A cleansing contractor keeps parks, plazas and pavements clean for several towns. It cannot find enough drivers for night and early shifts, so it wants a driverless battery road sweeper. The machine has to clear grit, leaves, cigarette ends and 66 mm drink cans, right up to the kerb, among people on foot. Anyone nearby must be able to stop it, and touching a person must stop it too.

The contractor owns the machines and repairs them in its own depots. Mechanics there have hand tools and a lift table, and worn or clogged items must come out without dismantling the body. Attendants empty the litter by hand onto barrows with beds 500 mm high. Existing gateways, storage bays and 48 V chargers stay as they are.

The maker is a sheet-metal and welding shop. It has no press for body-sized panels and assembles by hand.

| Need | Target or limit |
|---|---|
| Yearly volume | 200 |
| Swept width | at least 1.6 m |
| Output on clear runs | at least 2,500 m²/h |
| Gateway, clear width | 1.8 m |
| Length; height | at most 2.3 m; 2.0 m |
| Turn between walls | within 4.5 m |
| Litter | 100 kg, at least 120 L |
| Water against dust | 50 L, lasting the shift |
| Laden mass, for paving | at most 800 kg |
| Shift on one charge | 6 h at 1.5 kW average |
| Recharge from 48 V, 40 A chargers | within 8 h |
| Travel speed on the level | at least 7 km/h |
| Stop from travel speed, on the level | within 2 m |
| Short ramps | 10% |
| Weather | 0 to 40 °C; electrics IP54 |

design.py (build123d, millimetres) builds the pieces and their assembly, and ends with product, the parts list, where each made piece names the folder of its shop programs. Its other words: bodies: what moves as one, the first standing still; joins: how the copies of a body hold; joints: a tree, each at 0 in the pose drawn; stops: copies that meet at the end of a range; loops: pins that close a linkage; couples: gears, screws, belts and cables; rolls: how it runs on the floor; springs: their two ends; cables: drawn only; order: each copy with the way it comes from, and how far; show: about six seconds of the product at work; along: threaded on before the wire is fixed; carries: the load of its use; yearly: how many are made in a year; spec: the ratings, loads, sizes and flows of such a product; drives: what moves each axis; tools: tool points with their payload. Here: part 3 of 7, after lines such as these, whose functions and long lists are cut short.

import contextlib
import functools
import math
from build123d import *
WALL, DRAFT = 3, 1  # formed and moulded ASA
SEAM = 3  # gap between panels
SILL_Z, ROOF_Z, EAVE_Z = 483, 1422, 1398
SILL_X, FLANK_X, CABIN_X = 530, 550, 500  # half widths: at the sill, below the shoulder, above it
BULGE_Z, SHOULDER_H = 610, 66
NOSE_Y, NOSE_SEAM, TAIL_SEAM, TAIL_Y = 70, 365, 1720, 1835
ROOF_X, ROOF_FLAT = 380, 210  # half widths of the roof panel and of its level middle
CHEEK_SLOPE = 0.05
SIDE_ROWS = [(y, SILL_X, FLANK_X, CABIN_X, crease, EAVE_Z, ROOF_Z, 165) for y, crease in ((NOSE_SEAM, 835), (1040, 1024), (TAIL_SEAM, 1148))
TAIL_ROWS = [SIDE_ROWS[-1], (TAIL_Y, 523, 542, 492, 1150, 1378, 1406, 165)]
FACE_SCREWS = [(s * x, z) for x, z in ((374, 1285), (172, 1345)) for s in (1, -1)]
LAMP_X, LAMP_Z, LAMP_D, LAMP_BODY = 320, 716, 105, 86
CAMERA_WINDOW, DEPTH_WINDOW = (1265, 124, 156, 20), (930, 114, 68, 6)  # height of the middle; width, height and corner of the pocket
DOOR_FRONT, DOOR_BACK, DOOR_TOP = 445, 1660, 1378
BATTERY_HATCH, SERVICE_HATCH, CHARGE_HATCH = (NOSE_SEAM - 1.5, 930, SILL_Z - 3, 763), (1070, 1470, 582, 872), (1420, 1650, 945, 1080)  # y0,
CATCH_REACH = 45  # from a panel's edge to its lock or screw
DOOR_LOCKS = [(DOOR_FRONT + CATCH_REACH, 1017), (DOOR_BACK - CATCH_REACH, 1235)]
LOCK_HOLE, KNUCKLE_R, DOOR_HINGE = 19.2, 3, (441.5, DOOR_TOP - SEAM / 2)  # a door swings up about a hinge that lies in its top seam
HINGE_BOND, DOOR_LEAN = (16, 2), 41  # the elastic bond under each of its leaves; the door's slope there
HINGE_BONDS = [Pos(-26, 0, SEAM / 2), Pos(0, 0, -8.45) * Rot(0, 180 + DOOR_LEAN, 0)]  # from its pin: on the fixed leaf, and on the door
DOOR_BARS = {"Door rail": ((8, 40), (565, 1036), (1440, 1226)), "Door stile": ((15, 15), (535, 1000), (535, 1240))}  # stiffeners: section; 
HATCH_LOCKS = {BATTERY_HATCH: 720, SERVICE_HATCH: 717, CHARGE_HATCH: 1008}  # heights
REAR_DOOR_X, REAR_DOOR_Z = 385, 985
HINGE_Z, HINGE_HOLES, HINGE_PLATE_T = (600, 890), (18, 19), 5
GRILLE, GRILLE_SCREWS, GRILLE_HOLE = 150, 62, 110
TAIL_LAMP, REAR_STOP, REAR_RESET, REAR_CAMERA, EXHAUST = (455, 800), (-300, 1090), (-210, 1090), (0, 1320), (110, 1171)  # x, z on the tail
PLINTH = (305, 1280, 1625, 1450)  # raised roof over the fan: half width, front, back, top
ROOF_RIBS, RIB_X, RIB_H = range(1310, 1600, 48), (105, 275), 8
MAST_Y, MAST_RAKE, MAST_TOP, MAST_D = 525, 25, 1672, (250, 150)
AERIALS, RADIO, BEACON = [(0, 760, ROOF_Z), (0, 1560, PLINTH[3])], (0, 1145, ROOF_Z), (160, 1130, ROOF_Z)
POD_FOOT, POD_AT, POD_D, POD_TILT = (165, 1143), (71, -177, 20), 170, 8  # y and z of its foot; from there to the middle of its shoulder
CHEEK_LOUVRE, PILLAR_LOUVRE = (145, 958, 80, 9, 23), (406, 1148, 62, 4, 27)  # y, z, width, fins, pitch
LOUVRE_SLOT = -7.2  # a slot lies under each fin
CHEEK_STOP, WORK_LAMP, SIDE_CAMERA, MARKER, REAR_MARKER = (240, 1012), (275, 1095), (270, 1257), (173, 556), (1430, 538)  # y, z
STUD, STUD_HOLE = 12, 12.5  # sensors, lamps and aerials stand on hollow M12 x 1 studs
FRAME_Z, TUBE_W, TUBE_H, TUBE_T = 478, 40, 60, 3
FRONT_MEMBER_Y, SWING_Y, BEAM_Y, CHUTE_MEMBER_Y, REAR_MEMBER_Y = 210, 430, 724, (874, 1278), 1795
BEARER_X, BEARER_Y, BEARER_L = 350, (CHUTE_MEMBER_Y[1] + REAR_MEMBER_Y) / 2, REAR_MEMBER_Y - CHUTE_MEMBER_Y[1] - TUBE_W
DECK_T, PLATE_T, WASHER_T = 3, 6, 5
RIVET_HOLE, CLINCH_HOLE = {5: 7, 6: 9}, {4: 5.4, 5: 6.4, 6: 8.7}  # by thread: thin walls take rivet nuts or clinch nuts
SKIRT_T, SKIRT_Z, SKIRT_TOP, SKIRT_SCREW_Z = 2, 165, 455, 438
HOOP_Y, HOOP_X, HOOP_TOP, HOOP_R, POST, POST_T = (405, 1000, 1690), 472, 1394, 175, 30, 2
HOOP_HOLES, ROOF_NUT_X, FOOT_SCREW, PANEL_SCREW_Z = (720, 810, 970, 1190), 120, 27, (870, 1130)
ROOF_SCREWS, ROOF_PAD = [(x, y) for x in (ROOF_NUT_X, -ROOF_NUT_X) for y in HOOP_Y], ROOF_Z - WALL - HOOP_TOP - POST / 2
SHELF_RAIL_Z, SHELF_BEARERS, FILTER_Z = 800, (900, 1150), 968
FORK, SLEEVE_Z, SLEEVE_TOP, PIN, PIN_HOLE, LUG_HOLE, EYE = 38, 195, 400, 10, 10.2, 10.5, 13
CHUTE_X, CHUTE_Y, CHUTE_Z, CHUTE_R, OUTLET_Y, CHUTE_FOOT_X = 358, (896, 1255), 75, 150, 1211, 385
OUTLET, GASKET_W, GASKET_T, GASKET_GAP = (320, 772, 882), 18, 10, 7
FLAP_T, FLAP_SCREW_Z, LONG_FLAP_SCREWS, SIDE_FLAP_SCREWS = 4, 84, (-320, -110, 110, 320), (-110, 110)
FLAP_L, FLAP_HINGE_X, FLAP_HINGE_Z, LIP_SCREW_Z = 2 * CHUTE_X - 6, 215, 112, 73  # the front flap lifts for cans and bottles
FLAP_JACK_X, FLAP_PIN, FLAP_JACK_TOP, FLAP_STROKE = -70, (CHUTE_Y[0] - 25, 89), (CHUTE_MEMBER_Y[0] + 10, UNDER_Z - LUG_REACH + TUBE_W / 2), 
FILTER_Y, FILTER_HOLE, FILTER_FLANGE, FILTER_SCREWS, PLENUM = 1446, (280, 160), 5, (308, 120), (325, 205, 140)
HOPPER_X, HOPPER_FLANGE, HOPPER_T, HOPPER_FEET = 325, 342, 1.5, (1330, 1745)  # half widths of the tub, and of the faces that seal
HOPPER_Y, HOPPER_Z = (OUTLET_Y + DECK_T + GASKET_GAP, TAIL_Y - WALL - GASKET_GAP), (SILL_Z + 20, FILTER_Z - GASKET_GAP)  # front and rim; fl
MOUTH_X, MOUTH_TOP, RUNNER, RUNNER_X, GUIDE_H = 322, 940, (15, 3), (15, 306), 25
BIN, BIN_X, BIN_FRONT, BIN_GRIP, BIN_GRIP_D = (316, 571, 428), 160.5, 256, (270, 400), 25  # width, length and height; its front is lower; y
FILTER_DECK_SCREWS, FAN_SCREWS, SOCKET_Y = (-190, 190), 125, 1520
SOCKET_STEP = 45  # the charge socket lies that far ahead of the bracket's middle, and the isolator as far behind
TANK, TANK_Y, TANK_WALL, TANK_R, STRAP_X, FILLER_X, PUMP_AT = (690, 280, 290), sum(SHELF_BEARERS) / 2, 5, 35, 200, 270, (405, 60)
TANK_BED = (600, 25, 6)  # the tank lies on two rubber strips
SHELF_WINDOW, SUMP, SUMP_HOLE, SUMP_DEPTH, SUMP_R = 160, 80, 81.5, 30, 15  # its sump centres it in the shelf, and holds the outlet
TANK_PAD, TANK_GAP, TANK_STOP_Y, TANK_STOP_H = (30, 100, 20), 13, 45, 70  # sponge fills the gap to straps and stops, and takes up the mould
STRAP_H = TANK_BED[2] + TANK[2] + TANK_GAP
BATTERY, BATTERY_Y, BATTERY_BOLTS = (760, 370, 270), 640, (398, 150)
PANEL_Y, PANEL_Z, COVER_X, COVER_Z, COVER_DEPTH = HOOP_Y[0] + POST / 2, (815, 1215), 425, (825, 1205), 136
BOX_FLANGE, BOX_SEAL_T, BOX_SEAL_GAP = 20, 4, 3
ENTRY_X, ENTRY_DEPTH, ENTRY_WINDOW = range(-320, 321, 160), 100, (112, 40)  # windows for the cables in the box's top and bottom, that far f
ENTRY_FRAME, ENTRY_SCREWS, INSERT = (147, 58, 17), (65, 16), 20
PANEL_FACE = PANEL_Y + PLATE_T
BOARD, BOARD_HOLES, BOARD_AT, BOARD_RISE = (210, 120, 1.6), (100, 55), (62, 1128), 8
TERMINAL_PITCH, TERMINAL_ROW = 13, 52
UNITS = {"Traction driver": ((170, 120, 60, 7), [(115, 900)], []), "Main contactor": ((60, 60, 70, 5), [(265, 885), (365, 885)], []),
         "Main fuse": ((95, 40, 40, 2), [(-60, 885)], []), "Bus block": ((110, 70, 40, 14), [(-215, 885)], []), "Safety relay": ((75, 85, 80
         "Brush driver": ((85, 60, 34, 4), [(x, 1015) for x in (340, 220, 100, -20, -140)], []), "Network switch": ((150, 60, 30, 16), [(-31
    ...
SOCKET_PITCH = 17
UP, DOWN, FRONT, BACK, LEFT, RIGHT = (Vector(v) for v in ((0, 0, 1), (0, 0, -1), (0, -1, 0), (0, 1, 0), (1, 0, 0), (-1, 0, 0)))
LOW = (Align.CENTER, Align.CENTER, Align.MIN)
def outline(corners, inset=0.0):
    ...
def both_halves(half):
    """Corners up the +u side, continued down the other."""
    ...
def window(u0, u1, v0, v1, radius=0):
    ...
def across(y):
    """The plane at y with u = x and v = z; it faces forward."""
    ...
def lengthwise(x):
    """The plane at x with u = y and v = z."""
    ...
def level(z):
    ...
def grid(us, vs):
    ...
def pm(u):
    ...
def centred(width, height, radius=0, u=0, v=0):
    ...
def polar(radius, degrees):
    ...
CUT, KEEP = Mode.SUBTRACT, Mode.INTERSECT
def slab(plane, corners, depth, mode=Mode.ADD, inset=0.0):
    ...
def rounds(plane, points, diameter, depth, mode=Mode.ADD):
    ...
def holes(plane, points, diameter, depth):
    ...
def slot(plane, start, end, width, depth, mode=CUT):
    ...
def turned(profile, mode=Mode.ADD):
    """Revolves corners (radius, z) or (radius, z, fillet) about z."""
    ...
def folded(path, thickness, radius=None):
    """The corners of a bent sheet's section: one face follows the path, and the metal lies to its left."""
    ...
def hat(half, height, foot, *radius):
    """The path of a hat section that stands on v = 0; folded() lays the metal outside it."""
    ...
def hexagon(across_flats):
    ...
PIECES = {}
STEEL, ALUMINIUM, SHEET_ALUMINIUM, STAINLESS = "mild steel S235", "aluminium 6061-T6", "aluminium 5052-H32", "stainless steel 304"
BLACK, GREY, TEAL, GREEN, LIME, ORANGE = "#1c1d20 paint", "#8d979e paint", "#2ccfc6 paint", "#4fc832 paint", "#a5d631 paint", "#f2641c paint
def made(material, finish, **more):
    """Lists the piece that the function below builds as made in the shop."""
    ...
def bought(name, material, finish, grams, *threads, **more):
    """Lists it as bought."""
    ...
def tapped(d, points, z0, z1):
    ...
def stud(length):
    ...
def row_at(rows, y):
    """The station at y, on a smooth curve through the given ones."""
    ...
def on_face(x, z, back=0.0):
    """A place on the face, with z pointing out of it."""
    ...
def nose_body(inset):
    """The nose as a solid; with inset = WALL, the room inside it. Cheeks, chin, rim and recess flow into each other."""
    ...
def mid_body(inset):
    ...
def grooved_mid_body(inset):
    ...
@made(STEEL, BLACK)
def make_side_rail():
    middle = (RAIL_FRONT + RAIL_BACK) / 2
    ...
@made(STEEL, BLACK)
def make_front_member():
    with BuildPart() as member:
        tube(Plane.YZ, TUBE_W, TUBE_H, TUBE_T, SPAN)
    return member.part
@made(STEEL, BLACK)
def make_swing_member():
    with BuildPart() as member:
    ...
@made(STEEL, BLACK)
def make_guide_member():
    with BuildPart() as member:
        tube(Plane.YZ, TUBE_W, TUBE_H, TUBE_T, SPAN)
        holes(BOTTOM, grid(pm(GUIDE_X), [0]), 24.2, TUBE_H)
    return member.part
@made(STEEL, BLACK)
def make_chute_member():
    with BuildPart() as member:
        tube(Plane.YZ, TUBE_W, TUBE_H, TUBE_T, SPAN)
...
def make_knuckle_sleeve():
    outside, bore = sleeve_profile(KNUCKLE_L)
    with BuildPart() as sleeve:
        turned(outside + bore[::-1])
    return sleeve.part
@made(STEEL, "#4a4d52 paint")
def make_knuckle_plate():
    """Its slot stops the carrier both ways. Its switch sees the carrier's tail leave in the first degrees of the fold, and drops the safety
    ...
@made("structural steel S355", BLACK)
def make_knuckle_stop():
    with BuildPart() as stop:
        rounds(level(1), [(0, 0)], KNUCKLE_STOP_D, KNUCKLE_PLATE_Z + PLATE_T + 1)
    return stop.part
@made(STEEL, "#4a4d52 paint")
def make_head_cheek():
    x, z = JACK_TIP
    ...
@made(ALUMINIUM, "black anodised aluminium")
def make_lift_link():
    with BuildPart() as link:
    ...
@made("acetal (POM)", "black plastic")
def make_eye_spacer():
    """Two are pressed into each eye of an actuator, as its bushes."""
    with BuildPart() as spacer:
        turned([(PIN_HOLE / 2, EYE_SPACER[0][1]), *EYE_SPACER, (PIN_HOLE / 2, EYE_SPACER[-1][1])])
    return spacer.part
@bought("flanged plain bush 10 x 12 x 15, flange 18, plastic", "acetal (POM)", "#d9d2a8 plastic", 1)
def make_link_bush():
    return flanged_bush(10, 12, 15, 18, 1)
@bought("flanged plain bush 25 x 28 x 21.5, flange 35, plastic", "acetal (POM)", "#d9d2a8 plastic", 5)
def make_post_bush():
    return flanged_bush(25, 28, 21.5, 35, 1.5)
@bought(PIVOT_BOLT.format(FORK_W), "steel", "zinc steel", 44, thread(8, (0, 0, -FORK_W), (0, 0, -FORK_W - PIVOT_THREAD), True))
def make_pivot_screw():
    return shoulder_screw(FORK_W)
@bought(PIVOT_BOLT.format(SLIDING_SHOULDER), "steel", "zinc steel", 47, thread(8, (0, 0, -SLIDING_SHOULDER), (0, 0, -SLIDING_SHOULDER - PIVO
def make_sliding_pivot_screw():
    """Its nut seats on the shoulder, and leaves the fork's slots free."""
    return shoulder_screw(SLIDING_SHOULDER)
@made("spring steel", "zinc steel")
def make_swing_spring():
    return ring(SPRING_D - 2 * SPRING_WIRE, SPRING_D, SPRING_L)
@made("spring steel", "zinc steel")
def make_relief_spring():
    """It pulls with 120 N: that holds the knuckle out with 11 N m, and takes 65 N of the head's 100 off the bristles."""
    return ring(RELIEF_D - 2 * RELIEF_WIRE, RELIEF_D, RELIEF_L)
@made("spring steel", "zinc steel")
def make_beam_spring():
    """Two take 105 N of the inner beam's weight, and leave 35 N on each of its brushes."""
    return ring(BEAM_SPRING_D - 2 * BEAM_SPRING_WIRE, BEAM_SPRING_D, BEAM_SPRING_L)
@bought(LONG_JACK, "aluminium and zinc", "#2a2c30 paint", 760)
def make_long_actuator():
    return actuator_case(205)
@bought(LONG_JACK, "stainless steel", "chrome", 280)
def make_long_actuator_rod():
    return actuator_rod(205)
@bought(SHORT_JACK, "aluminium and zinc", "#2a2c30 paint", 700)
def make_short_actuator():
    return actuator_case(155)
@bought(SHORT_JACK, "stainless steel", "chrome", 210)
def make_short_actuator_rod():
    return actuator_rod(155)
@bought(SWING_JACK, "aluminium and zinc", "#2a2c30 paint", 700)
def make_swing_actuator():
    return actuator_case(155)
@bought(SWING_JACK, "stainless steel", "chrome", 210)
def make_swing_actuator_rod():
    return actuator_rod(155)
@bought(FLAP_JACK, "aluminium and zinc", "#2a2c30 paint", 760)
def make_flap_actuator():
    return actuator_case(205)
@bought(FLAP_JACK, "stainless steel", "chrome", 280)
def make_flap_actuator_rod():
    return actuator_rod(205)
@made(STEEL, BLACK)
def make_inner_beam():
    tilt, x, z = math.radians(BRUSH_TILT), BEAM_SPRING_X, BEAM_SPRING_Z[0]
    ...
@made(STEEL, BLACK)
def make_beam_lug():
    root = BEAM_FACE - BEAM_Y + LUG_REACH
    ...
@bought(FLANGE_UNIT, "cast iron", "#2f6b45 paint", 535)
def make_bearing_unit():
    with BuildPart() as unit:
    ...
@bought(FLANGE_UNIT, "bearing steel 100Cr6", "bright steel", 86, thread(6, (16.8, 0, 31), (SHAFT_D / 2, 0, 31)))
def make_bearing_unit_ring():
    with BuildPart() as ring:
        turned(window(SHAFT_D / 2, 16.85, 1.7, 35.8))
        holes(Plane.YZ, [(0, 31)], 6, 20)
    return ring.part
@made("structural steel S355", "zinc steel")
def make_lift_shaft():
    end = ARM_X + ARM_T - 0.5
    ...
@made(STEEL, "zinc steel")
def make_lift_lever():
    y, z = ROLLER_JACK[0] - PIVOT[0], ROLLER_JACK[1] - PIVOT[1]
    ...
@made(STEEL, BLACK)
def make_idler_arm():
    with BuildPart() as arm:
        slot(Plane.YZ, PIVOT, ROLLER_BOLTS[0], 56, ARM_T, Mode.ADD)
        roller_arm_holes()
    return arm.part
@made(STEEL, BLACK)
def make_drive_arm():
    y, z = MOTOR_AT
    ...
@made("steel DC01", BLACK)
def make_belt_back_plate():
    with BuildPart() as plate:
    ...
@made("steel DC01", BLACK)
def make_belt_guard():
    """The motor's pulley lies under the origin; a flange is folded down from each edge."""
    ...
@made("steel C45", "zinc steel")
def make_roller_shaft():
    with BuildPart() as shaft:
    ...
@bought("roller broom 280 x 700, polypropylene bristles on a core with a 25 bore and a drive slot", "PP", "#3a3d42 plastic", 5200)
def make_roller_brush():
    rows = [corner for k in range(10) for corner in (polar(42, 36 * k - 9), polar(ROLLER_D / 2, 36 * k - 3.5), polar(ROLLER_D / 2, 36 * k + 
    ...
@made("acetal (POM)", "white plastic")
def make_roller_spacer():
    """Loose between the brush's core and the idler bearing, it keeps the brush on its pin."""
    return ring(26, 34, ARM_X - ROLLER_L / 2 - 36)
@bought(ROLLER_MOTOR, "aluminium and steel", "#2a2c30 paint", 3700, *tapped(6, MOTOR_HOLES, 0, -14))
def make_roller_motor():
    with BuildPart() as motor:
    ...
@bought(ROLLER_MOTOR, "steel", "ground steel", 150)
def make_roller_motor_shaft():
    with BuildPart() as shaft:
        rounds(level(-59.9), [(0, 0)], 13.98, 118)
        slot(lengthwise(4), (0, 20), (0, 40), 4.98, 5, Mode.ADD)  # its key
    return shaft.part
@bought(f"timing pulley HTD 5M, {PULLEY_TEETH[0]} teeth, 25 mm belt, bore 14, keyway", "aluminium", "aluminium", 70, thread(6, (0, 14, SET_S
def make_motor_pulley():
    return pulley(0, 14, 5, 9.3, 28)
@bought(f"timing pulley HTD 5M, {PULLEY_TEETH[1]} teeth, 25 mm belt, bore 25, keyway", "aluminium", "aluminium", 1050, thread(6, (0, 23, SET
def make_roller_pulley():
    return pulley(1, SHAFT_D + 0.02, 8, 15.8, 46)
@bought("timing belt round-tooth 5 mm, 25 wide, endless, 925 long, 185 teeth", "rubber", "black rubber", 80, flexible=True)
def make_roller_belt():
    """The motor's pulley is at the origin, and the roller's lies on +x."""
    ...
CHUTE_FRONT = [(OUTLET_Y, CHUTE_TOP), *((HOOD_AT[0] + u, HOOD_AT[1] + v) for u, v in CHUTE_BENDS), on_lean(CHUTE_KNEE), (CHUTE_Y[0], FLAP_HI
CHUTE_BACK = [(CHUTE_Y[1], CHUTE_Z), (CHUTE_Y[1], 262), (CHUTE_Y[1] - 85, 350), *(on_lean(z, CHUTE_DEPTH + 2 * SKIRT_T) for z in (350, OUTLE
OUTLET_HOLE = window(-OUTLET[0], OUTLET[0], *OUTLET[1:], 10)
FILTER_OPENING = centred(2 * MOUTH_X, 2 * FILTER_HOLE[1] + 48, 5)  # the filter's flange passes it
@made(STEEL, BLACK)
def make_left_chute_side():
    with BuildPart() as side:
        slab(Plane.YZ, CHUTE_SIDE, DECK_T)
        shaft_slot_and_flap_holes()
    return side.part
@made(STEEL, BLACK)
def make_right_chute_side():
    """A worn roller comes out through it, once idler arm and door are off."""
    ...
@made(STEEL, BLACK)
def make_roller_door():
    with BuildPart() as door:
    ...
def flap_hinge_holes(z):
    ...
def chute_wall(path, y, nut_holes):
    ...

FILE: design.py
@made(STEEL, BLACK)
def make_chute_front():
    return chute_wall(CHUTE_FRONT, CHUTE_Y[0], flap_hinge_holes(FLAP_HINGE_Z + HINGE_HOLES[0]))


@made(STEEL, BLACK)
def make_chute_back():
    return chute_wall(CHUTE_BACK, CHUTE_Y[1], grid(LONG_FLAP_SCREWS, [FLAP_SCREW_Z]))


@made(STEEL, BLACK)
def make_chute_flange():
    with BuildPart() as flange:
        slab(Plane.XZ, window(-CHUTE_X - DECK_T, CHUTE_X + DECK_T, OUTLET[1] - 60, OUTLET[2] + GASKET_W + 6, 3), -DECK_T)
        slab(Plane.XZ, OUTLET_HOLE, -DECK_T, CUT)
    return flange.part


CHUTE_FOOT_L = CHUTE_MEMBER_Y[1] - CHUTE_MEMBER_Y[0] + TUBE_W


@made(STEEL, BLACK)
def make_chute_foot():
    with BuildPart() as foot:
        slab(across(CHUTE_FOOT_L / 2), [(0, 0), (40, 0), (40, 4), (4, 4), (4, 40), (0, 40)], CHUTE_FOOT_L)
        holes(Plane.XY, grid([CHUTE_FOOT_X - CHUTE_X - DECK_T], pm((CHUTE_FOOT_L - TUBE_W) / 2)), 7, 4)
    return foot.part


def strip(length, below, thickness, screws):
    """A flap or its clamp strip; its screws lie on v = 0."""
    with BuildPart() as piece:
        slab(Plane.XY, window(-length / 2, length / 2, -below, 11, 2), thickness)
        holes(Plane.XY, grid(screws, [0]), 5.5, thickness)
    return piece.part


@made("rubber NR", "black rubber")
def make_long_flap():
    return strip(2 * CHUTE_X, FLAP_SCREW_Z - 10, FLAP_T, LONG_FLAP_SCREWS)


@made("rubber NR", "black rubber")
def make_side_flap():
    return strip(CHUTE_Y[1] - CHUTE_Y[0], FLAP_SCREW_Z - 6, FLAP_T, SIDE_FLAP_SCREWS)


@made(STAINLESS, "stainless steel")
def make_long_clamp():
    return strip(FLAP_L, 11, SKIRT_T, LONG_FLAP_SCREWS)


@made(STAINLESS, "stainless steel")
def make_side_clamp():
    return strip(CHUTE_Y[1] - CHUTE_Y[0], 11, SKIRT_T, SIDE_FLAP_SCREWS)


@made(STEEL, BLACK)
def make_flap_plate():
    with BuildPart() as plate:
        slab(Plane.XZ, window(-FLAP_L / 2, FLAP_L / 2, LIP_SCREW_Z - 11, FLAP_HINGE_Z - 1, 2), -DECK_T)
        holes(Plane.XZ, flap_hinge_holes(FLAP_HINGE_Z - HINGE_HOLES[0]) + grid(LONG_FLAP_SCREWS, [LIP_SCREW_Z]), CLINCH_HOLE[5], -DECK_T)
    return plate.part


@made(STEEL, BLACK)
def make_flap_lever():
    """Its pin is the origin."""
    root = CHUTE_Y[0] - FLAP_PIN[0]
    with BuildPart() as lever:
        slab(Plane.YZ, [(-12, -11, 10), (root, -20), (root, 16), (-12, 12, 10)], PLATE_T)
        holes(Plane.YZ, [(0, 0)], LUG_HOLE, PLATE_T)
    return lever.part


# From the flap plate's back and the road. The face toward the roller rises at 45 degrees and curves upright, proud of the clamp strip and its screws.
LIP_R, LIP_FACE = 35, 10
LIP = [(0, LIP_SCREW_Z + 11), (0, 58), (5, 46), (15, 33), (37, 12), (40, 15),
       *((round(LIP_FACE + LIP_R + u, 1), round(LIP_SCREW_Z - 12 + v, 1)) for u, v in (polar(LIP_R, a) for a in range(225, 179, -9))), (FLAP_T, LIP_SCREW_Z - 12), (FLAP_T, LIP_SCREW_Z + 11)]


@made("rubber NR", "black rubber")
def make_flap_lip():
    with BuildPart() as lip:
        slab(lengthwise(-FLAP_L / 2), LIP, FLAP_L)
        holes(Plane.XZ, grid(LONG_FLAP_SCREWS, [LIP_SCREW_Z]), 5.5, -FLAP_T)
    return lip.part


def gasket(opening):
    with BuildPart() as frame:
        slab(Plane.XY, opening, GASKET_T, inset=-GASKET_W)
        slab(Plane.XY, opening, GASKET_T, CUT)
    return frame.part


@made("foam", "black foam")
def make_outlet_gasket():
    return gasket(OUTLET_HOLE)


@made("foam", "black foam")
def make_filter_gasket():
    """Between the hopper's top and the filter deck; neither moves."""
    return gasket(FILTER_OPENING)


# The hopper is a sealed chamber, bolted to the chassis and shut by the rear door. The litter falls into two bins of 70 litres,
# which slide out at a barrow's height and are tipped by hand. They touch no seal.
MOUTH, HOPPER_SWITCH = window(-MOUTH_X, MOUTH_X, HOPPER_Z[0], MOUTH_TOP, 3), (-360, 765)
TUB_Y, TUB_Z = (HOPPER_Y[0] + HOPPER_T, HOPPER_Y[1] - DECK_T), [z - HOPPER_T for z in HOPPER_Z]
TUB_L = TUB_Y[1] - TUB_Y[0]


@made(STAINLESS, "stainless steel")
def make_hopper_tub():
    """The floor and both sides."""
    foot, top = TUB_Z
    with BuildPart() as tub:
        slab(across(TUB_Y[1]), folded([(-HOPPER_X, top), (-HOPPER_X, foot), (HOPPER_X, foot), (HOPPER_X, top)], HOPPER_T, 2), TUB_L)
    return tub.part


@made(STAINLESS, "stainless steel")
def make_hopper_front():
    with BuildPart() as front:
        slab(across(TUB_Y[0]), window(-HOPPER_FLANGE, HOPPER_FLANGE, *TUB_Z, 1), HOPPER_T)
        slab(across(TUB_Y[0]), OUTLET_HOLE, HOPPER_T, CUT)
    return front.part


@made(STAINLESS, "stainless steel")
def make_hopper_sill():
    """It carries the litter over the bins' front edges."""
    with BuildPart() as sill:
        slab(Plane.XY, window(-OUTLET[0], OUTLET[0], 0, 16, 1), -HOPPER_T)
    return sill.part


@made(STAINLESS, "stainless steel")
def make_hopper_top():
    with BuildPart() as top:
        slab(Plane.XY, window(-HOPPER_FLANGE, HOPPER_FLANGE, HOPPER_Y[0] - FILTER_Y, TUB_Y[1] - FILTER_Y, 1), -HOPPER_T)
        slab(Plane.XY, FILTER_OPENING, -HOPPER_T, CUT)
    return top.part


@made(STAINLESS, "stainless steel")
def make_hopper_rim():
    """It carries the door's seal, and on its ear the switch that stops roller and fan when the door opens."""
    with BuildPart() as rim:
        slab(Plane.XZ, window(-HOPPER_FLANGE, HOPPER_FLANGE, SILL_Z + 1, HOPPER_Z[1], 5), DECK_T)
        slot(Plane.XZ, HOPPER_SWITCH, (-HOPPER_FLANGE, HOPPER_SWITCH[1]), 30, DECK_T, Mode.ADD)
        slab(Plane.XZ, MOUTH, DECK_T, CUT)
        holes(Plane.XZ, [HOPPER_SWITCH], STUD_HOLE, DECK_T)
    return rim.part


@bought("self-adhesive hollow EPDM sponge seal 14 x 10, 40 N/m, ring of 2230 with vulcanised corners", "foam", "black foam", 90)
def make_hopper_seal():
    with BuildPart() as seal:  # its hollow is left out
        slab(Plane.XZ, MOUTH, -GASKET_T, inset=-16)
        slab(Plane.XZ, MOUTH, -GASKET_T, CUT, -2)
    return seal.part


@made(STAINLESS, "stainless steel")
def make_hopper_foot():
    """It lies across both axle bearers, with its screws on y = 0."""
    half, rise = BEARER_X + 15, TUB_Z[0] - FRAME_Z - SKIRT_T
    with BuildPart() as foot:
        slab(lengthwise(-half), folded([(-11, 0), (14, 0), (14, rise), (36, rise)], SKIRT_T), 2 * half)
        holes(Plane.XY, grid(pm(BEARER_X), [0]), 7, SKIRT_T)
    return foot.part


def floor_bar(width, height):
    with BuildPart() as bar:
        slab(Plane.XY, centred(width, TUB_L - 7.5), height)
    return bar.part


@made(STAINLESS, "stainless steel")
def make_hopper_runner():
    """A bin rides on two, above the grit."""
    return floor_bar(*RUNNER)


@made(STAINLESS, "stainless steel")
def make_bin_guide():
    return floor_bar(RUNNER[1], GUIDE_H)


@made(SHEET_ALUMINIUM, "aluminium")
def make_bin_tray():
    """Front, bottom and back; the origin is the middle of its front lower edge."""
    width, length, height = BIN
    with BuildPart() as tray:
        slab(lengthwise(HOPPER_T - width / 2), folded([(0, BIN_FRONT), (0, 0), (length, 0), (length, height)], SKIRT_T), width - 2 * HOPPER_T)
    return tray.part


@made(SHEET_ALUMINIUM, "aluminium")
def make_bin_side():
    _, length, height = BIN
    with BuildPart() as side:
        slab(lengthwise(-HOPPER_T / 2), [(0, 0, 2 * SKIRT_T), (length, 0, 2 * SKIRT_T), (length, height, 1), (200, height, 30), (30, BIN_FRONT, 15), (0, BIN_FRONT, 1)], HOPPER_T)
        holes(lengthwise(-HOPPER_T / 2), [BIN_GRIP], 8, HOPPER_T)  # vents the grip
    return side.part


@made(SHEET_ALUMINIUM, "aluminium")
def make_bin_grip():
    return ring(BIN_GRIP_D - 4, BIN_GRIP_D, BIN[0] - 2 * HOPPER_T)


HANDLE = (130, 31, 10, 25)  # half width, reach, rod, bend radius


@made(SHEET_ALUMINIUM, "aluminium")
def make_hopper_handle():
    half, reach, rod, radius = HANDLE
    with BuildPart() as handle:
        with BuildLine() as path:
            FilletPolyline((half, 0), (half, reach), (-half, reach), (-half, 0), radius=radius)
        with BuildSketch(Plane.XZ):
            with Locations((half, 0)):
                Circle(rod / 2)
        sweep(path=path.wire())
    return handle.part


FILTER_BOLTS, FAN_BOLTS, SOCKET_X = grid(*map(pm, FILTER_SCREWS)), grid(pm(FAN_SCREWS), pm(FAN_SCREWS)), 445


@made(STEEL, GREY)
def make_filter_deck():
    with BuildPart() as deck:
        slab(Plane.XY, centred(2 * HOOP_X + POST, 2 * (FILTER_Y - HOPPER_Y[0]), 5), DECK_T)
        slab(Plane.XY, centred(2 * FILTER_HOLE[0] + 12, 2 * FILTER_HOLE[1] + 12, 2), DECK_T, CUT)  # the filter goes in from below
        holes(Plane.XY, grid(pm(HOOP_X), FILTER_DECK_SCREWS), 5.5, DECK_T)
        holes(Plane.XY, FILTER_BOLTS, RIVET_HOLE[5], DECK_T)
    return deck.part


FILTER_H, SHAKER_FEET = 66, grid([-170, -110], [0])


@bought("pleated polyester panel filter 636 x 360 x 66, 4 m2, with seal and shaker bar", "polyester and steel", "#e8e4d4 plastic", 3800, *tapped(6, SHAKER_FEET, FILTER_H + 12, FILTER_H))
def make_dust_filter():
    x, y = FILTER_HOLE
    pleats = [(-x + 20 * k, 4 if k % 2 else FILTER_H - 8) for k in range(x // 10 + 1)]
    with BuildPart() as cartridge:
        slab(Plane.XY, centred(2 * x + 76, 2 * y + 40, 5), FILTER_FLANGE)
        slab(Plane.XY, centred(2 * x + 8, 2 * y + 8), FILTER_H)
        slab(Plane.XY, centred(2 * x, 2 * y), FILTER_H, CUT)
        slab(across(y), pleats + [(u, v + 5) for u, v in reversed(pleats)], 2 * y)
        slab(level(FILTER_H), centred(2 * x + 8, 40), 12)
        holes(Plane.XY, FILTER_BOLTS, 5.5, FILTER_FLANGE)
        holes(level(FILTER_H), SHAKER_FEET, 6, 12)
    return cartridge.part


@bought("vibration motor 24 V 20 W, IP65", "aluminium and steel", "#2f62b0 paint", 700)
def make_filter_shaker():
    with BuildPart() as shaker:
        slab(Plane.XY, centred(76, 36, 4), 6)
        rounds(across(50), [(0, 25)], 44, 100)
        holes(Plane.XY, grid(pm(30), [0]), 6.6, 6)
    return shaker.part


@made(STEEL, GREY)
def make_plenum():
    half, deep, high = PLENUM
    with BuildPart() as plenum:
        slab(across(deep), folded(hat(half, high, 32), SKIRT_T), 2 * deep)
        holes(level(high), [(0, 0)], 130, SKIRT_T)
        holes(level(high), FAN_BOLTS, 5.5, SKIRT_T)
    return plenum.part


SHAKER_GLAND = (-200, 100)


@made(STEEL, GREY)
def make_plenum_end():
    half, _, high = PLENUM
    with BuildPart() as end:
        slab(Plane.XZ, [(-half, 0), (half, 0), (half, high, SKIRT_T), (-half, high, SKIRT_T)], SKIRT_T)
        holes(Plane.XZ, [SHAKER_GLAND], 12, SKIRT_T)
    return end.part


FAN = "radial fan 48 V 400 W, 3000 rpm, 600 m3/h, brushless motor with built-in driver, 100 outlet"
FAN_Z = FILTER_Z + DECK_T + PLENUM[2] + SKIRT_T
FAN_OUTLET, DUCT_Y = (EXHAUST[0], 58), 200


@bought(FAN, "aluminium and steel", "aluminium", 5200, *tapped(5, FAN_BOLTS, 0, 6))
def make_fan():
    x, z = FAN_OUTLET
    with BuildPart() as fan:
        slab(Plane.XY, centred(2 * FAN_SCREWS + 24, 2 * FAN_SCREWS + 24, 12), 6)
        rounds(level(3), [(12, 0)], 296, 108)
        rounds(across(DUCT_Y), [FAN_OUTLET], 100, DUCT_Y)
        turned([(0, 111), (55, 111), (55, 185, 8), (0, 185)])
        holes(level(6), [(12, 0)], 290, 102)
        holes(across(DUCT_Y), [FAN_OUTLET], 94, DUCT_Y)
        holes(Plane.XY, [(0, 0)], 130, 6)
        holes(level(108), [(0, 0)], 14.1, 50)
        holes(Plane.XY, FAN_BOLTS, 5, 6)
    return fan.part


@bought(FAN, "PA6-GF30", "black plastic", 900)
def make_impeller():
    with BuildPart() as impeller:
        turned([(0, 157.9), (7, 157.9), (7, 102), (122, 102), (122, 99), (0, 99)])
        turned(window(66, 122, 10, 13))
        for k in range(7):
            slot(level(13), polar(68, 360 * k / 7), polar(119, 360 * k / 7 - 32), 3, 86, Mode.ADD)
    return impeller.part


DUCT_L = TAIL_Y - 1 - FILTER_Y - DUCT_Y + 30


@made("PVC", "grey plastic")
def make_exhaust_duct():
    with BuildPart() as duct:
        turned(window(50.1, 52.5, 0, DUCT_L))
    return duct.part


GRILLE_BOLTS = grid(pm(GRILLE_SCREWS), pm(GRILLE_SCREWS))


@made(STAINLESS, "stainless steel")
def make_exhaust_grille():
    """Its slots are too narrow for a finger, and leave 70% of the duct open."""
    with BuildPart() as grille:
        slab(Plane.XY, centred(GRILLE, GRILLE, 12), SKIRT_T)
        for side, z in grid(pm(1), range(-45, 46, 10)):
            slot(Plane.XY, (side * 5.25, z), (side * round(math.sqrt(49**2 - z**2)), z), 7.5, SKIRT_T)
        holes(Plane.XY, GRILLE_BOLTS, 5.5, SKIRT_T)
    return grille.part


# ---------------------------------------------------------------- water
STRAP = (30, 38)  # width, foot

@functools.cache
def tank_body(inset):
    length, width, height = (size - 2 * inset for size in TANK)
    with BuildPart() as tank:
        with Locations((0, 0, TANK[2] / 2)):
            Box(length, width, height)
        fillet(tank.edges(), TANK_R - inset)
        with BuildPart() as sump:
            with Locations((0, 0, SUMP_DEPTH)):
                Box(*(size - 2 * inset for size in (SUMP, SUMP, 4 * SUMP_DEPTH)))
            fillet(sump.edges(), SUMP_R - inset)
        root = [edge for edge in tank.edges().filter_by_position(Axis.Z, inset - 0.1, inset + 0.1) if max(abs(edge.center().X), abs(edge.center().Y)) < SUMP_HOLE / 2]
        fillet(root, TANK_BED[2] + inset)
    return tank.part


@made("HDPE", "#e9e9e0 plastic")
def make_water_tank():
    with BuildPart() as tank:
        add(tank_body(0))
        add(tank_body(TANK_WALL), mode=CUT)
        holes(level(TANK[2]), [(FILLER_X, 0)], 50, -TANK_WALL)
        holes(level(-SUMP_DEPTH), [(0, 0)], 16, TANK_WALL)
    return tank.part


@made(STAINLESS, "stainless steel")
def make_tank_strap():
    with BuildPart() as strap:
        slab(lengthwise(-STRAP[0] / 2), folded(hat(TANK[1] / 2 + TANK_GAP, STRAP_H, STRAP[1], TANK_R), SKIRT_T), STRAP[0])
        holes(Plane.XY, grid([0], pm(STRAP_FEET[0][1])), 6.6, SKIRT_T)
    return strap.part


@bought("self-adhesive EPDM strip 25 x 6, 60 Shore A, 600 long", "rubber EPDM", "black rubber", 105)
def make_tank_bed():
    with BuildPart() as bed:
        Box(*TANK_BED, align=LOW)
    return bed.part


@bought("self-adhesive EPDM sponge strip 30 x 20, firm, 820 long", "foam", "black foam", 100)
def make_strap_liner():
    width, _, thickness = TANK_PAD
    half, top = TANK[1] / 2 + TANK_GAP - thickness, STRAP_H - thickness
    with BuildPart() as liner:
        slab(lengthwise(-width / 2), folded([(-half, TANK_R), (-half, top), (half, top), (half, TANK_R)], thickness, TANK_R - thickness), width)
    return liner.part


@bought("self-adhesive EPDM sponge strip 30 x 20, firm, 100 long", "foam", "black foam", 12)
def make_tank_pad():
    with BuildPart() as pad:
        Box(*TANK_PAD, align=LOW)
    return pad.part


@bought("vented push-in tank cap 50 with a bead", "rubber EPDM", "#2f62b0 plastic", 40)
def make_tank_cap():
    with BuildPart() as cap:
        turned([(0, 14), (32, 14, 4), (32, 0), (25.3, 0), (25.3, -6), (26.3, -7), (24.5, -12), (21, -12), (21, 6), (0, 6)])
    return cap.part


@bought("push-in tank outlet 16 with a bead, strainer and 8 mm hose barb", "rubber EPDM", "black plastic", 15)
def make_tank_outlet():
    with BuildPart() as outlet:
        turned([(2.5, 18), (4, 18), (4, 4), (12, 4), (12, 0), (8.3, 0), (8.3, -6), (9.2, -7), (7.5, -12), (7.5, -30), (2.5, -30)])
    return outlet.part


@bought("diaphragm water pump 24 V 30 W, 3 L/min, with pressure switch at 3 bar, 8 mm inlet and 6 mm outlet", "PP and steel", "#2a2c30 plastic", 650)
def make_water_pump():
    with BuildPart() as pump:
        slab(Plane.XY, centred(70, 106, 5), 4)
        rounds(across(62), [(0, 30)], 44, 80)
        slab(across(-18), centred(44, 52, 8, 0, 29), 40)
        rounds(level(54), grid(pm(12), [-40]), 9, 14)  # inlet and outlet
        holes(Plane.XY, PUMP_FEET, 5.5, 4)
    return pump.part


@bought("flat-fan spray nozzle 0.15 L/min with anti-drip valve, M12 x 1 bulkhead, 6 mm push-in", "brass", "nickel", 22, stud(18))
def make_spray_nozzle():
    with BuildPart() as nozzle:
        slab(Plane.XY, hexagon(16), 6)
        turned([(0.6, 22), (4, 22), (5.5, 16), (5.5, 0), (STUD / 2, 0), (STUD / 2, -18), (3, -18), (3, 10), (0.6, 10)])
        holes(Plane.XY, [(0, 0)], 6, 6)
    return nozzle.part


@bought("swivel spray nozzle 0.15 L/min with anti-drip valve, on a post, M12 x 1 foot, 6 mm push-in", "brass", "nickel", 60, stud(PLATE_T))
def make_brush_nozzle():
    with BuildPart() as nozzle:
        slab(Plane.XY, hexagon(17), 6)
        turned([(0, 72), (5, 72), (5, 62), (8, 60), (8, 42), (5, 40), (5, 0), (STUD / 2, 0), (STUD / 2, -PLATE_T), (0, -PLATE_T)])
        rounds(Plane(Location((0, 0, 51), (0, 105, 0))), [(0, 0)], 11, 34)
        holes(Plane(Location((0, 0, 51), (0, 105, 0))), [(0, 0)], 2, 34)
        holes(level(72), [(0, 0)], 6, -23)
    return nozzle.part


# ---------------------------------------------------------------- electrics
@bought("lithium iron phosphate battery 51.2 V 200 Ah with protection circuit (BMS), thermistors and CAN, steel case", "steel and cells", "#2d3f57 paint", 100000)
def make_battery():
    length, width, height = BATTERY
    with BuildPart() as battery:
        slab(Plane.XY, centred(length, width, 8), height - 14)
        slab(level(height - 14), centred(length + 6, width + 6, 10), 14)
        slab(Plane.XY, centred(2 * BATTERY_BOLTS[0] + 28, width - 20, 5), 5)
        rounds(across(-width / 2), grid((-230, -170, -110), [height - 60]), 26, 16)  # plus, minus and charge sockets
        rounds(across(-width / 2), [(-50, height - 60)], 14, 16)  # CAN socket
        holes(Plane.XY, grid(*map(pm, BATTERY_BOLTS)), 9, 5)
    return battery.part


def unit_feet(name):
    length, width, *_ = UNITS[name][0]
    return grid(pm(length / 2 + 7), pm(width / 2 - 10) if width > 100 else [0])


def unit_sockets(name):
    """In rows on its face, from the lower edge up."""
    length, width, _, count = UNITS[name][0]
    in_row = min(count, (length - 6) // SOCKET_PITCH)
    return [(SOCKET_PITCH * (k % in_row - (in_row - 1) / 2), 11 - width / 2 + SOCKET_PITCH * (k // in_row)) for k in range(count)]


def make_unit(name):
    """A boxed unit on a flange, with a keyed socket for each of its leads."""
    length, width, height, _ = UNITS[name][0]
    with BuildPart() as unit:
        slab(Plane.XY, centred(length + 28, width, 3), 3)
        slab(Plane.XY, centred(length, width, 4), height)
        if name.endswith(("driver", "Computer", " V")):
            with Locations(*((x, 24, height) for x in range(10 - length // 2, length // 2 - 5, 10))):
                Box(5, width, 16, mode=CUT)  # cooling fins
        for u, v in unit_sockets(name):
            slab(Plane((u, v, height)), [(-6, -6), (6, -6), (6, 3), (3, 6), (-6, 6)], -6, CUT)
        holes(Plane.XY, unit_feet(name), 4.5, 3)
    return unit.part


for name, kind, finish, grams in (
        ("Traction driver", "motor controller 48 V 80 A peak, CAN, with brake output and safe-torque-off input", "aluminium", 1600),
        ("Main contactor", "sealed contactor 150 A, coil 24 V, with mirror contact", "black plastic", 420),
        ("Precharge unit", "precharge unit 48 V with a 4.7 ohm 50 W resistor, closes a 24 V contactor at 90% bus voltage, gives up after 1 s, IP67", "aluminium", 180),
        ("Charge relay", "charge relay 58 V 60 A with a 50 A fuse, closed by the plug's pilot contact, with two mirror contacts, IP67", "#c9a227 plastic", 300),
        ("Junction box", "bus junction box, 8 four-pole sockets, IP67", "black plastic", 140),
        ("Sounder", "warning sounder 24 V 10 W, IP67", "black plastic", 200),
        ("Main fuse", "bolt-in fuse 100 A 80 V in a covered holder", "#c9a227 plastic", 130),
        ("Bus block", "fused distribution block 48 V 150 A, two poles, 12 ways", "grey plastic", 380),
        ("Control fuse", "fused distribution block 48 V, two poles, two ways of 10 A, with a feed-through stud", "grey plastic", 110),
        ("Safety relay", "configurable two-channel safety relay 24 V, three 8 A contacts, fused 2 A, inputs for buttons, switches and 8k2 edges, CAN watchdog, speed monitor, "
                         "monitored manual reset, contactor feedback, to 70 C", "yellow plastic", 380),
        ("Stop receiver", "radio emergency stop receiver 24 V 2 W, two safety contacts, built-in aerial, IP67", "yellow plastic", 200),
        ("Brush driver", "brushless motor driver 48 V 20 A, 40 A peak, CAN", "#2a2c30 paint", 270),
        ("Network switch", "16-port Ethernet switch that feeds 12 V to its ports, with radio router and remote receiver, 12 V 10 W", "#2f62b0 paint", 420),
        ("Computer", "fanless vehicle computer 12 V 60 W with satellite receiver, inertial sensor and CAN", "#4a4d52 paint", 2900),
        ("Converter 24 V", "DC-DC converter 48 V to 24 V 15 A, IP67", "aluminium", 380),
        ("Converter 12 V", "DC-DC converter 48 V to 12 V 15 A", "aluminium", 330)):
    PIECES[name] = {"bought": kind, "material": "aluminium" if "plastic" not in finish else "PA6", "finish": finish, "grams": grams}

BOX_MID, BOX_HALF = sum(COVER_Z) / 2, (COVER_Z[1] - COVER_Z[0]) / 2
BOX_SCREW_EDGE, BOX_SCREW_X = 13, (-400, -135, 135, 400)
COVER_SCREWS = grid(BOX_SCREW_X, pm(BOX_HALF + BOX_SCREW_EDGE)) + grid(pm(COVER_X + BOX_SCREW_EDGE), [0])
COVER_OUTLINE = centred(2 * (COVER_X + BOX_FLANGE), 2 * (BOX_HALF + BOX_FLANGE), 4)
ENTRY_BOLTS, INSERTS = grid(*map(pm, ENTRY_SCREWS)), grid(range(-2 * INSERT, 3 * INSERT, INSERT), pm(INSERT / 2))
ENTRIES = [{f"{row} cable inserts {letter}": Pos(x, PANEL_FACE + ENTRY_DEPTH, z) * Rot(turn, 0, 0) for letter, x in zip("ABCDE", ENTRY_X)}
           for row, z, turn in (("Lower", COVER_Z[0] - SKIRT_T, 180), ("Upper", COVER_Z[1] + SKIRT_T, 0))]
ENTRY_HOLES = {name: {} for row in ENTRIES for name in row}  # the bore of each insert, as the harness takes them; the others are blind
BOARD_SCREWS = grid(*map(pm, BOARD_HOLES)) + grid([0], pm(TERMINAL_ROW - 36))


def on_panel(x, z, way=BACK):
    """A place on the panel's rear or front face; the unit's y is up."""
    return facing((x, PANEL_FACE if way is BACK else PANEL_Y, z), way)


def unit_places(name):
    _, boxed, sealed = UNITS[name]
    return [*(on_panel(*at) for at in boxed), *(on_panel(*at, FRONT) for at in sealed)]


@made(SHEET_ALUMINIUM, BLACK)
def make_electrics_panel():
    """Thick enough to be tapped, and to carry off the drivers' heat."""
    half = HOOP_X + POST / 2
    with BuildPart() as panel:
        slab(Plane.XZ, window(-half, half, *PANEL_Z, 5), -PLATE_T)
        holes(Plane.XZ, grid(pm(HOOP_X), PANEL_SCREW_Z), 5.5, -PLATE_T)
        holes(Plane.XZ, [(x + u, z + v) for name, (_, boxed, sealed) in UNITS.items() for x, z in boxed + sealed for u, v in unit_feet(name)], 4, -PLATE_T)
        holes(Plane.XZ, [(BOARD_AT[0] + u, BOARD_AT[1] + v) for u, v in BOARD_SCREWS], 3, -PLATE_T)
    return panel.part


def box_wall(half, screws, windows=()):
    """Four are welded onto the panel and to each other. It stands on z = 0 with its inside at y = 0, and its flange points out."""
    with BuildPart() as wall:
        slab(lengthwise(-half), folded([(BOX_FLANGE, COVER_DEPTH), (0, COVER_DEPTH), (0, 0)], SKIRT_T), 2 * half)
        holes(level(COVER_DEPTH), grid(screws, [BOX_SCREW_EDGE]), CLINCH_HOLE[4], -SKIRT_T)
        for x in windows:
            slab(Plane.XZ, centred(*ENTRY_WINDOW, 5, x, ENTRY_DEPTH), -SKIRT_T, CUT)
            holes(Plane.XZ, [(x + u, ENTRY_DEPTH + v) for u, v in ENTRY_BOLTS], CLINCH_HOLE[5], -SKIRT_T)
    return wall.part


@made(SHEET_ALUMINIUM, BLACK)
def make_long_box_wall():
    return box_wall(COVER_X + BOX_FLANGE, BOX_SCREW_X, ENTRY_X)


@made(SHEET_ALUMINIUM, BLACK)
def make_short_box_wall():
    return box_wall(BOX_HALF, [0])


ENTRY = "split cable entry frame 147 x 58 for leads with plugs, two halves with gasket and ten slit inserts, IP54"


def insert_block(mode):
    """Ten inserts, with the tongue that the frame's groove takes."""
    slab(Plane.XY, centred(5 * INSERT, 2 * INSERT), ENTRY_FRAME[2], mode)
    slab(level(6), centred(5 * INSERT + 6, 2 * INSERT + 6), ENTRY_FRAME[2] - 12, mode)


@bought(ENTRY, "PA6", "grey plastic", 36)
def make_entry_half():
    """The leads are laid between two, each in its insert."""
    with BuildPart() as half:  # the screws that draw the halves together are left out
        slab(Plane.XY, centred(*ENTRY_FRAME[:2], 4), ENTRY_FRAME[2])
        insert_block(CUT)
        holes(Plane.XY, ENTRY_BOLTS, 5.5, ENTRY_FRAME[2])
        split(bisect_by=Plane.XZ)
    return half.part


PIECES.update({name: {"bought": ENTRY, "material": "TPE", "finish": "black rubber", "grams": 55} for name in ENTRY_HOLES})


def make_cable_inserts(name):
    with BuildPart() as inserts:  # the ten of one frame are drawn as one block
        insert_block(Mode.ADD)
        for (u, v), bore in ENTRY_HOLES[name].items():
            holes(Plane.XY, [(u, v)], bore, ENTRY_FRAME[2])
            slab(Plane.XY, centred(0.1, INSERT, 0, u, 2 * v), ENTRY_FRAME[2], CUT)
    return inserts.part


@made("foam", "black foam")
def make_cover_gasket():
    with BuildPart() as seal:
        slab(Plane.XY, COVER_OUTLINE, BOX_SEAL_T)
        slab(Plane.XY, centred(2 * COVER_X, 2 * BOX_HALF, 4), BOX_SEAL_T, CUT)
        holes(Plane.XY, COVER_SCREWS, 4.5, BOX_SEAL_T)
    return seal.part

@made(SHEET_ALUMINIUM, BLACK)
def make_electrics_cover():
    """The lid of the sealed box, reached from either side door. Coated black inside and out, the box's square metre gives off the 180 W within at 19 K, over half of it by radiation."""
    with BuildPart() as cover:
        slab(Plane.XY, COVER_OUTLINE, SKIRT_T)
        holes(Plane.XY, COVER_SCREWS, 4.5, SKIRT_T)
    return cover.part


@made("FR4", "green")
def make_vehicle_controller():
    with BuildPart() as board:
        slab(Plane.XY, centred(*BOARD[:2]), BOARD[2])
        holes(Plane.XY, BOARD_SCREWS, 3.2, BOARD[2])
    return board.part


@bought("spacer sleeve 3.2 x 6 x 8", "PA6", "white plastic", 0.2)
def make_board_spacer():
    with BuildPart() as spacer:
        turned(window(1.6, 3, 0, BOARD_RISE))
    return spacer.part


@made(STEEL, GREY)
def make_socket_bracket():
    half = SOCKET_STEP + 42
    with BuildPart() as bracket:
        slab(across(half), folded([(-40, 0), (0, 0), (0, 85)], SKIRT_T), 2 * half)
        holes(Plane.YZ, grid(pm(SOCKET_STEP), [48]), 40.5, -SKIRT_T)
        holes(Plane.YZ, [(y + step, 48) for y, step in grid(pm(SOCKET_STEP), pm(30))], 5.5, -SKIRT_T)
    return bracket.part


@bought("battery isolator switch 48 V 200 A, panel mount, lockable handle, IP67", "PA6", "red plastic", 260)
def make_isolator():
    with BuildPart() as switch:
        slab(Plane.XY, centred(74, 54, 8), 4)
        turned([(0, -40), (20, -40), (20, 0), (22, 0), (22, 30, 3), (0, 30)])
        slab(level(30), centred(12, 50, 4), 25)
        holes(Plane.XY, grid(pm(30), [0]), 5.5, 4)
    return switch.part


@bought("charge socket 58 V 40 A with pilot contact and cap, IP67", "PA6", "#e07b1a plastic", 160)
def make_charge_socket():
    with BuildPart() as socket:
        slab(Plane.XY, centred(74, 54, 8), 4)
        turned([(0, -28), (20, -28), (20, 0), (23, 0), (23, 34, 3), (0, 34)])
        holes(Plane.XY, grid(pm(30), [0]), 5.5, 4)
    return socket.part


# ---------------------------------------------------------------- shell: where things sit on it; z points out and y up
def facing(at, out, up=(0, 0, 1)):
    return Location(Plane(at, x_dir=Vector(up).cross(Vector(out)), z_dir=out))


def on_cheek(y, z, side=1):
    return facing((side * (CABIN_X - CHEEK_SLOPE * (NOSE_SEAM - y)), y, z), (side, -CHEEK_SLOPE, 0))


def on_side(x, y, z, side=1):
    return facing((side * x, y, z), (side, 0, 0))


def on_sill(y, z, side=1):
    slope = (FLANK_X - SILL_X) / (BULGE_Z - SILL_Z)
    return facing((side * (SILL_X + slope * (z - SILL_Z)), y, z), (side, 0, -slope))


def on_tail(x, z):
    return facing((x, TAIL_Y, z), (0, 1, 0))


def on_tail_flank(y, z, side=1):
    slope = (FLANK_X - TAIL_ROWS[1][2]) / (TAIL_Y - TAIL_SEAM)
    return facing((side * (FLANK_X - slope * (y - TAIL_SEAM)), y, z), (side, slope, 0))


@functools.cache
def nose_spot(y, z):
    return max(nose_body(0).find_intersection_points(Axis((0, y, z), (1, 0, 0))), key=lambda hit: hit[0].X)


def on_nose(y, z, side=1):
    point, normal = nose_spot(y, z)
    return facing((side * point.X, y, z), (side * normal.X, normal.Y, normal.Z))


def pierce(places):
    """Drills each (place, diameter) through the wall that lies under it."""
    add([Solid.make_cylinder(diameter / 2, 14, Plane(place).offset(-10)) for place, diameter in places], mode=CUT)


def skin(body, x0, x1, y0, y1):
    """The wall of a body over that rectangle, from the sill up."""
    with BuildPart() as wall:
        add(body(0))
        slab(level(SILL_Z), window(x0, x1, y0, y1), 1100, KEEP)
        add(body(WALL), mode=CUT)
    return wall.part


def mirrored(part):
    with BuildPart() as other:
        add(part)
        mirror(about=Plane.YZ, mode=Mode.REPLACE)
    return other.part


# ---------------------------------------------------------------- shell: panels, drawn where they sit
SIDES = (1, -1)
POD_SCREWS, REAR_POD_SCREWS = grid(pm(28), pm(9)), grid(pm(19), [0])
FACE_SONAR = (0, LAMP_Z)


def pocket(window_sizes):
    z, width, height, radius = window_sizes
    return centred(width, height, radius, 0, z)


def nose_openings():
    lamps = [Pos(x, LAMP_Z) * Face(Wire.make_circle(LAMP_BODY / 2 + 1)) for x in pm(LAMP_X)]
    return [*lamps, outline(pocket(CAMERA_WINDOW), -2), outline(pocket(DEPTH_WINDOW), -2)]


def nose_holes():
    found = [(on_face(*at), 5.5) for at in FACE_SCREWS] + [(on_face(*FACE_SONAR), STUD_HOLE)]
    for side in SIDES:
        found += [(on_cheek(*CHEEK_STOP, side), 22.5), (on_nose(*MARKER, side), STUD_HOLE), (on_nose(*SIDE_CAMERA, side), STUD_HOLE)]
        found += [(on_cheek(*at, side), STUD_HOLE) for at in (WORK_LAMP, POD_FOOT)]
        found += [(on_cheek(*POD_FOOT, side) * Pos(u, v), 5.5) for u, v in POD_SCREWS]
        found += [(on_cheek(*CHEEK_LOUVRE[:2], side) * place * Pos(0, LOUVRE_SLOT), 50) for place in fin_places(*CHEEK_LOUVRE[3:])[1::3]]  # air for the electrics
    return found


@made("ASA", TEAL)
def make_nose():
    with BuildPart() as nose:
        add(skin(nose_body, -600, 600, -50, NOSE_SEAM - SEAM / 2))
        extrude([across(150) * opening for opening in nose_openings()], amount=200, dir=(0, -1, 0), mode=CUT)
        pierce(nose_holes())
    return nose.part


def door_outline():
    edge = lambda y: (y, row_at(SIDE_ROWS, y)[4] + SHOULDER_H + 12)
    return [(*edge(DOOR_FRONT), 12), *((*edge(y), 5000) for y in (750, 1050, 1350)), (*edge(DOOR_BACK), 12), (DOOR_BACK, DOOR_TOP, 12), (DOOR_FRONT, DOOR_TOP, 12)]


def hatch_outline(hatch):
    return window(*hatch, 10)


def battery_bay():
    """The battery hatch's opening runs out at the front and at the sill."""
    y0, y1, z0, z1 = BATTERY_HATCH
    return window(y0 - 12, y1, z0 - 10, z1, 10)


def side_openings():
    return [door_outline(), hatch_outline(SERVICE_HATCH), hatch_outline(CHARGE_HATCH), battery_bay()]


def side_holes(side=1):
    vents = [on_side(CABIN_X, *PILLAR_LOUVRE[:2], side) * place * Pos(u, LOUVRE_SLOT) for place in fin_places(*PILLAR_LOUVRE[3:])[:-1] for u in pm(14)]  # warm air leaves here
    return [(on_sill(*REAR_MARKER, side), STUD_HOLE), *((vent, 20) for vent in vents)]


def hatch_lock(hatch):
    return (hatch[1] - CATCH_REACH, HATCH_LOCKS[hatch])


@functools.cache
def side_skin(body=mid_body):
    return skin(body, ROOF_X + SEAM / 2, 600, NOSE_SEAM + SEAM / 2, TAIL_SEAM - SEAM / 2)


@functools.cache
@made("ASA", LIME)
def make_left_side():
    with BuildPart() as side:
        add(side_skin(grooved_mid_body))
        for opening in side_openings():
            slab(lengthwise(300), opening, 300, CUT)
        pierce(side_holes())
    return side.part


def side_panel(opening, points, hole=7):
    with BuildPart() as panel:
        add(side_skin())
        slab(lengthwise(300), opening, 300, KEEP, SEAM)
        holes(lengthwise(300), points, hole, 300)
    return panel.part


@made("ASA", LIME)
def make_left_door():
    return side_panel(door_outline(), DOOR_LOCKS, LOCK_HOLE)


@made("ASA", GREEN)
def make_left_battery_hatch():
    return side_panel(battery_bay(), [hatch_lock(BATTERY_HATCH)])


@made("ASA", LIME)
def make_left_service_hatch():
    return side_panel(hatch_outline(SERVICE_HATCH), [hatch_lock(SERVICE_HATCH)])


@made("ASA", LIME)
def make_right_side():
    return mirrored(make_left_side())


@made("ASA", LIME)
def make_right_door():
    return mirrored(make_left_door())


@made("ASA", GREEN)
def make_right_battery_hatch():
    return mirrored(make_left_battery_hatch())


@made("ASA", LIME)
def make_right_service_hatch():
    return mirrored(make_left_service_hatch())


@made("ASA", LIME)
def make_charge_hatch():
    """Flat, so it serves on either side."""
    with BuildPart() as hatch:
        slab(Plane.YZ, hatch_outline(CHARGE_HATCH), WALL, inset=SEAM)
        holes(Plane.YZ, [hatch_lock(CHARGE_HATCH)], LOCK_HOLE, WALL)
    return hatch.part


@made(STAINLESS, "stainless steel")
def make_catch_plate():
    with BuildPart() as catch:
        slab(Plane.XY, window(-14, CATCH_REACH + 35, -11, 11, 4), -PLATE_T)
        holes(Plane.XY, [(0, 0)], 6, -PLATE_T)
    return catch.part


KEEPER = both_halves([(4, -PLATE_T), (11, -PLATE_T + 2.5), (11, 0)])


@made(ALUMINIUM, "anodised aluminium")
def make_lock_keeper():
    """Bonded behind an opening's edge. The cam rides up its bevel, and draws the door through the seal's squeeze onto its face."""
    with BuildPart() as keeper:
        slab(lengthwise(CATCH_REACH - 12), KEEPER, 47)
    return keeper.part


def door_bar(name):
    section, *ends = DOOR_BARS[name]
    with BuildPart() as bar:
        slab(Plane.XY, centred(*section), round(math.dist(*ends)))
    return bar.part


@made("ASA", "black plastic")
def make_door_rail():
    """A push on the door brings its middle onto the second hoop."""
    return door_bar("Door rail")


@made("ASA", "black plastic")
def make_door_stile():
    return door_bar("Door stile")


def eave_section():
    """Above, it follows the skin from the door's top to under the roof, with a gutter below the roof's seam; beneath, it lies on the hoops' bends."""
    radius = SIDE_ROWS[0][-1]
    pitch = math.atan2(ROOF_Z - EAVE_Z, CABIN_X - ROOF_FLAT)
    eave, bend = Vector(CABIN_X - radius, EAVE_Z - radius * math.tan(math.pi / 4 - pitch / 2)), Vector(HOOP_X - HOOP_R, HOOP_TOP - HOOP_R)
    underside = DOOR_TOP + HINGE_BOND[1]
    top = [*((WALL, a) for a in range(57, 73, 3)), (WALL + 5, 72), (WALL + 5, 76), (WALL + 0.3, 76), (WALL + 0.3, 80)]
    corners = [Vector(425, underside), *(eave + polar(radius - depth, a) for depth, a in top), *(bend + polar(HOOP_R + POST / 2 + 0.1, a) for a in range(70, 60, -3)), Vector(398.5, underside)]
    return [(round(p.X, 2), round(p.Y, 2)) for p in corners]


@made("ASA", "black plastic")
def make_eave_rail():
    length = HOOP_Y[2] - HOOP_Y[0] + POST
    with BuildPart() as rail:
        slab(across(length / 2), eave_section(), length)
    return rail.part


def seam_leaf(corners, length, knuckles, fixed):
    """A leaf of a hinge that lies in a seam, along y: only its knuckles show, toward +x. The fixed leaf has every other one, and the pin."""
    pitch = length / knuckles
    with BuildPart() as leaf:
        slab(across(length / 2), corners, length)
        rounds(across(length / 2), [(0, 0)], 2 * KNUCKLE_R, length)
        for k in range(fixed, knuckles, 2):
            holes(across(length / 2 - k * pitch + 0.05), [(0, 0)], 2 * KNUCKLE_R + 0.4, pitch + 0.1)
        rounds(across(length / 2), [(0, 0)], 3 if fixed else 3.06, length, Mode.ADD if fixed else CUT)
    return leaf.part


DOOR_HINGE_L, HATCH_HINGE_L = 1180, 105
LONG_HINGE = f"continuous torque hinge {DOOR_HINGE_L}, 5 N m, stop at 120 degrees, cranked leaves for bonding, with weather strip"
SHORT_HINGE = f"torque hinge {HATCH_HINGE_L}, 0.3 N m, stop at 120 degrees, cranked leaves for bonding"


@bought(LONG_HINGE, "aluminium", LIME, 220)
def make_door_hinge_fixed_leaf():
    return seam_leaf(window(-35, -2, 0.2, SEAM / 2), DOOR_HINGE_L, 15, True)


@bought(LONG_HINGE, "aluminium", LIME, 170)
def make_door_hinge_moving_leaf():
    slope, bed = math.tan(math.radians(DOOR_LEAN)), HINGE_BONDS[1] * Pos(-14, 0, HINGE_BOND[1])
    face, back = bed.position, (bed * Pos(0, 0, 1.5)).position
    heel = lambda tip, z: (tip.X - (z - tip.Z) / slope, z)
    return seam_leaf([(-2, -1.35), (-2, -0.2), heel(back, -0.2), (back.X, back.Z), (face.X, face.Z), heel(face, -1.35)], DOOR_HINGE_L, 15, False)


@bought(f"elastic polyurethane adhesive on primer, bead {HINGE_BOND[0]} x {HINGE_BOND[1]}, {DOOR_HINGE_L} long", "rubber PU", "black rubber", 45)
def make_hinge_bond():
    """In sun and frost it lets the ASA grow and shrink along the aluminium leaf."""
    with BuildPart() as bond:
        Box(HINGE_BOND[0], DOOR_HINGE_L, HINGE_BOND[1], align=LOW)
    return bond.part


def hatch_leaf(fixed):
    back, way = -KNUCKLE_R - WALL, 1 if fixed else -1
    return seam_leaf([(x, way * z) for x, z in ((-2, 0.2), (-2, SEAM / 2), (back, SEAM / 2), (back, 22), (back - 1.3, 22), (back - 1.3, 0.2))][::way], HATCH_HINGE_L, 5, fixed)


@bought(SHORT_HINGE, "aluminium", LIME, 16)
def make_hatch_hinge_fixed_leaf():
    return hatch_leaf(True)


@bought(SHORT_HINGE, "aluminium", LIME, 12)
def make_hatch_hinge_moving_leaf():
    return hatch_leaf(False)


@made(STAINLESS, "stainless steel")
def make_hatch_tongue():
    """Bonded inside a hatch; it hooks behind the panel ahead."""
    with BuildPart() as tongue:
        slab(across(25), folded([(45, 0), (0, 0), polar(16, 190)], SKIRT_T), 50)
    return tongue.part


def mound(corners, top, depth, run, inset):
    """A raised field whose sides fall in a wave, by depth over the run; with inset = WALL, the room under it."""
    rings = []
    for t in (0.93 * k / 6 for k in range(7)):
        slope = math.atan(depth * math.pi / 2 / run * math.sin(math.pi * t))
        height = top - depth * (1 - math.cos(math.pi * t)) / 2 - inset * math.cos(slope)
        rings.append((level(height) * outline(corners, inset * math.sin(slope) - run * t)).outer_wire())
    return Solid.make_loft(rings)


@functools.cache
def roof_body(inset):
    half, front, back, top = PLINTH
    ribs = [mound(window(*sorted((side * RIB_X[0], side * RIB_X[1])), y - 2, y + 2, 1.5), top + RIB_H, RIB_H + 0.5, 23, inset) for y in ROOF_RIBS for side in SIDES]
    return mid_body(inset).fuse(mound(window(-half, half, front, back, 30), top, 45, 70, inset), *ribs)


def roof_holes():
    return [(Pos(0, MAST_Y, ROOF_Z), 30), (Pos(0, MAST_Y + 50, ROOF_Z), 20), *((Pos(*at), STUD_HOLE) for at in (*AERIALS, RADIO, BEACON)),
            *((Pos(x, y, ROOF_Z), 15) for x, y in ROOF_SCREWS)]  # the roof slides 4.5 each way under its washers


@made("ASA", LIME)
def make_roof():
    with BuildPart() as roof:
        add(skin(roof_body, SEAM / 2 - ROOF_X, ROOF_X - SEAM / 2, NOSE_SEAM + SEAM / 2, TAIL_SEAM - SEAM / 2))
        pierce(roof_holes())
    return roof.part


HINGE_X = REAR_DOOR_X - SEAM / 2


def tail_openings():
    return [window(-REAR_DOOR_X, REAR_DOOR_X, SILL_Z - 14, REAR_DOOR_Z, 12), centred(GRILLE_HOLE, GRILLE_HOLE, GRILLE_HOLE / 2 - 2, *EXHAUST)]
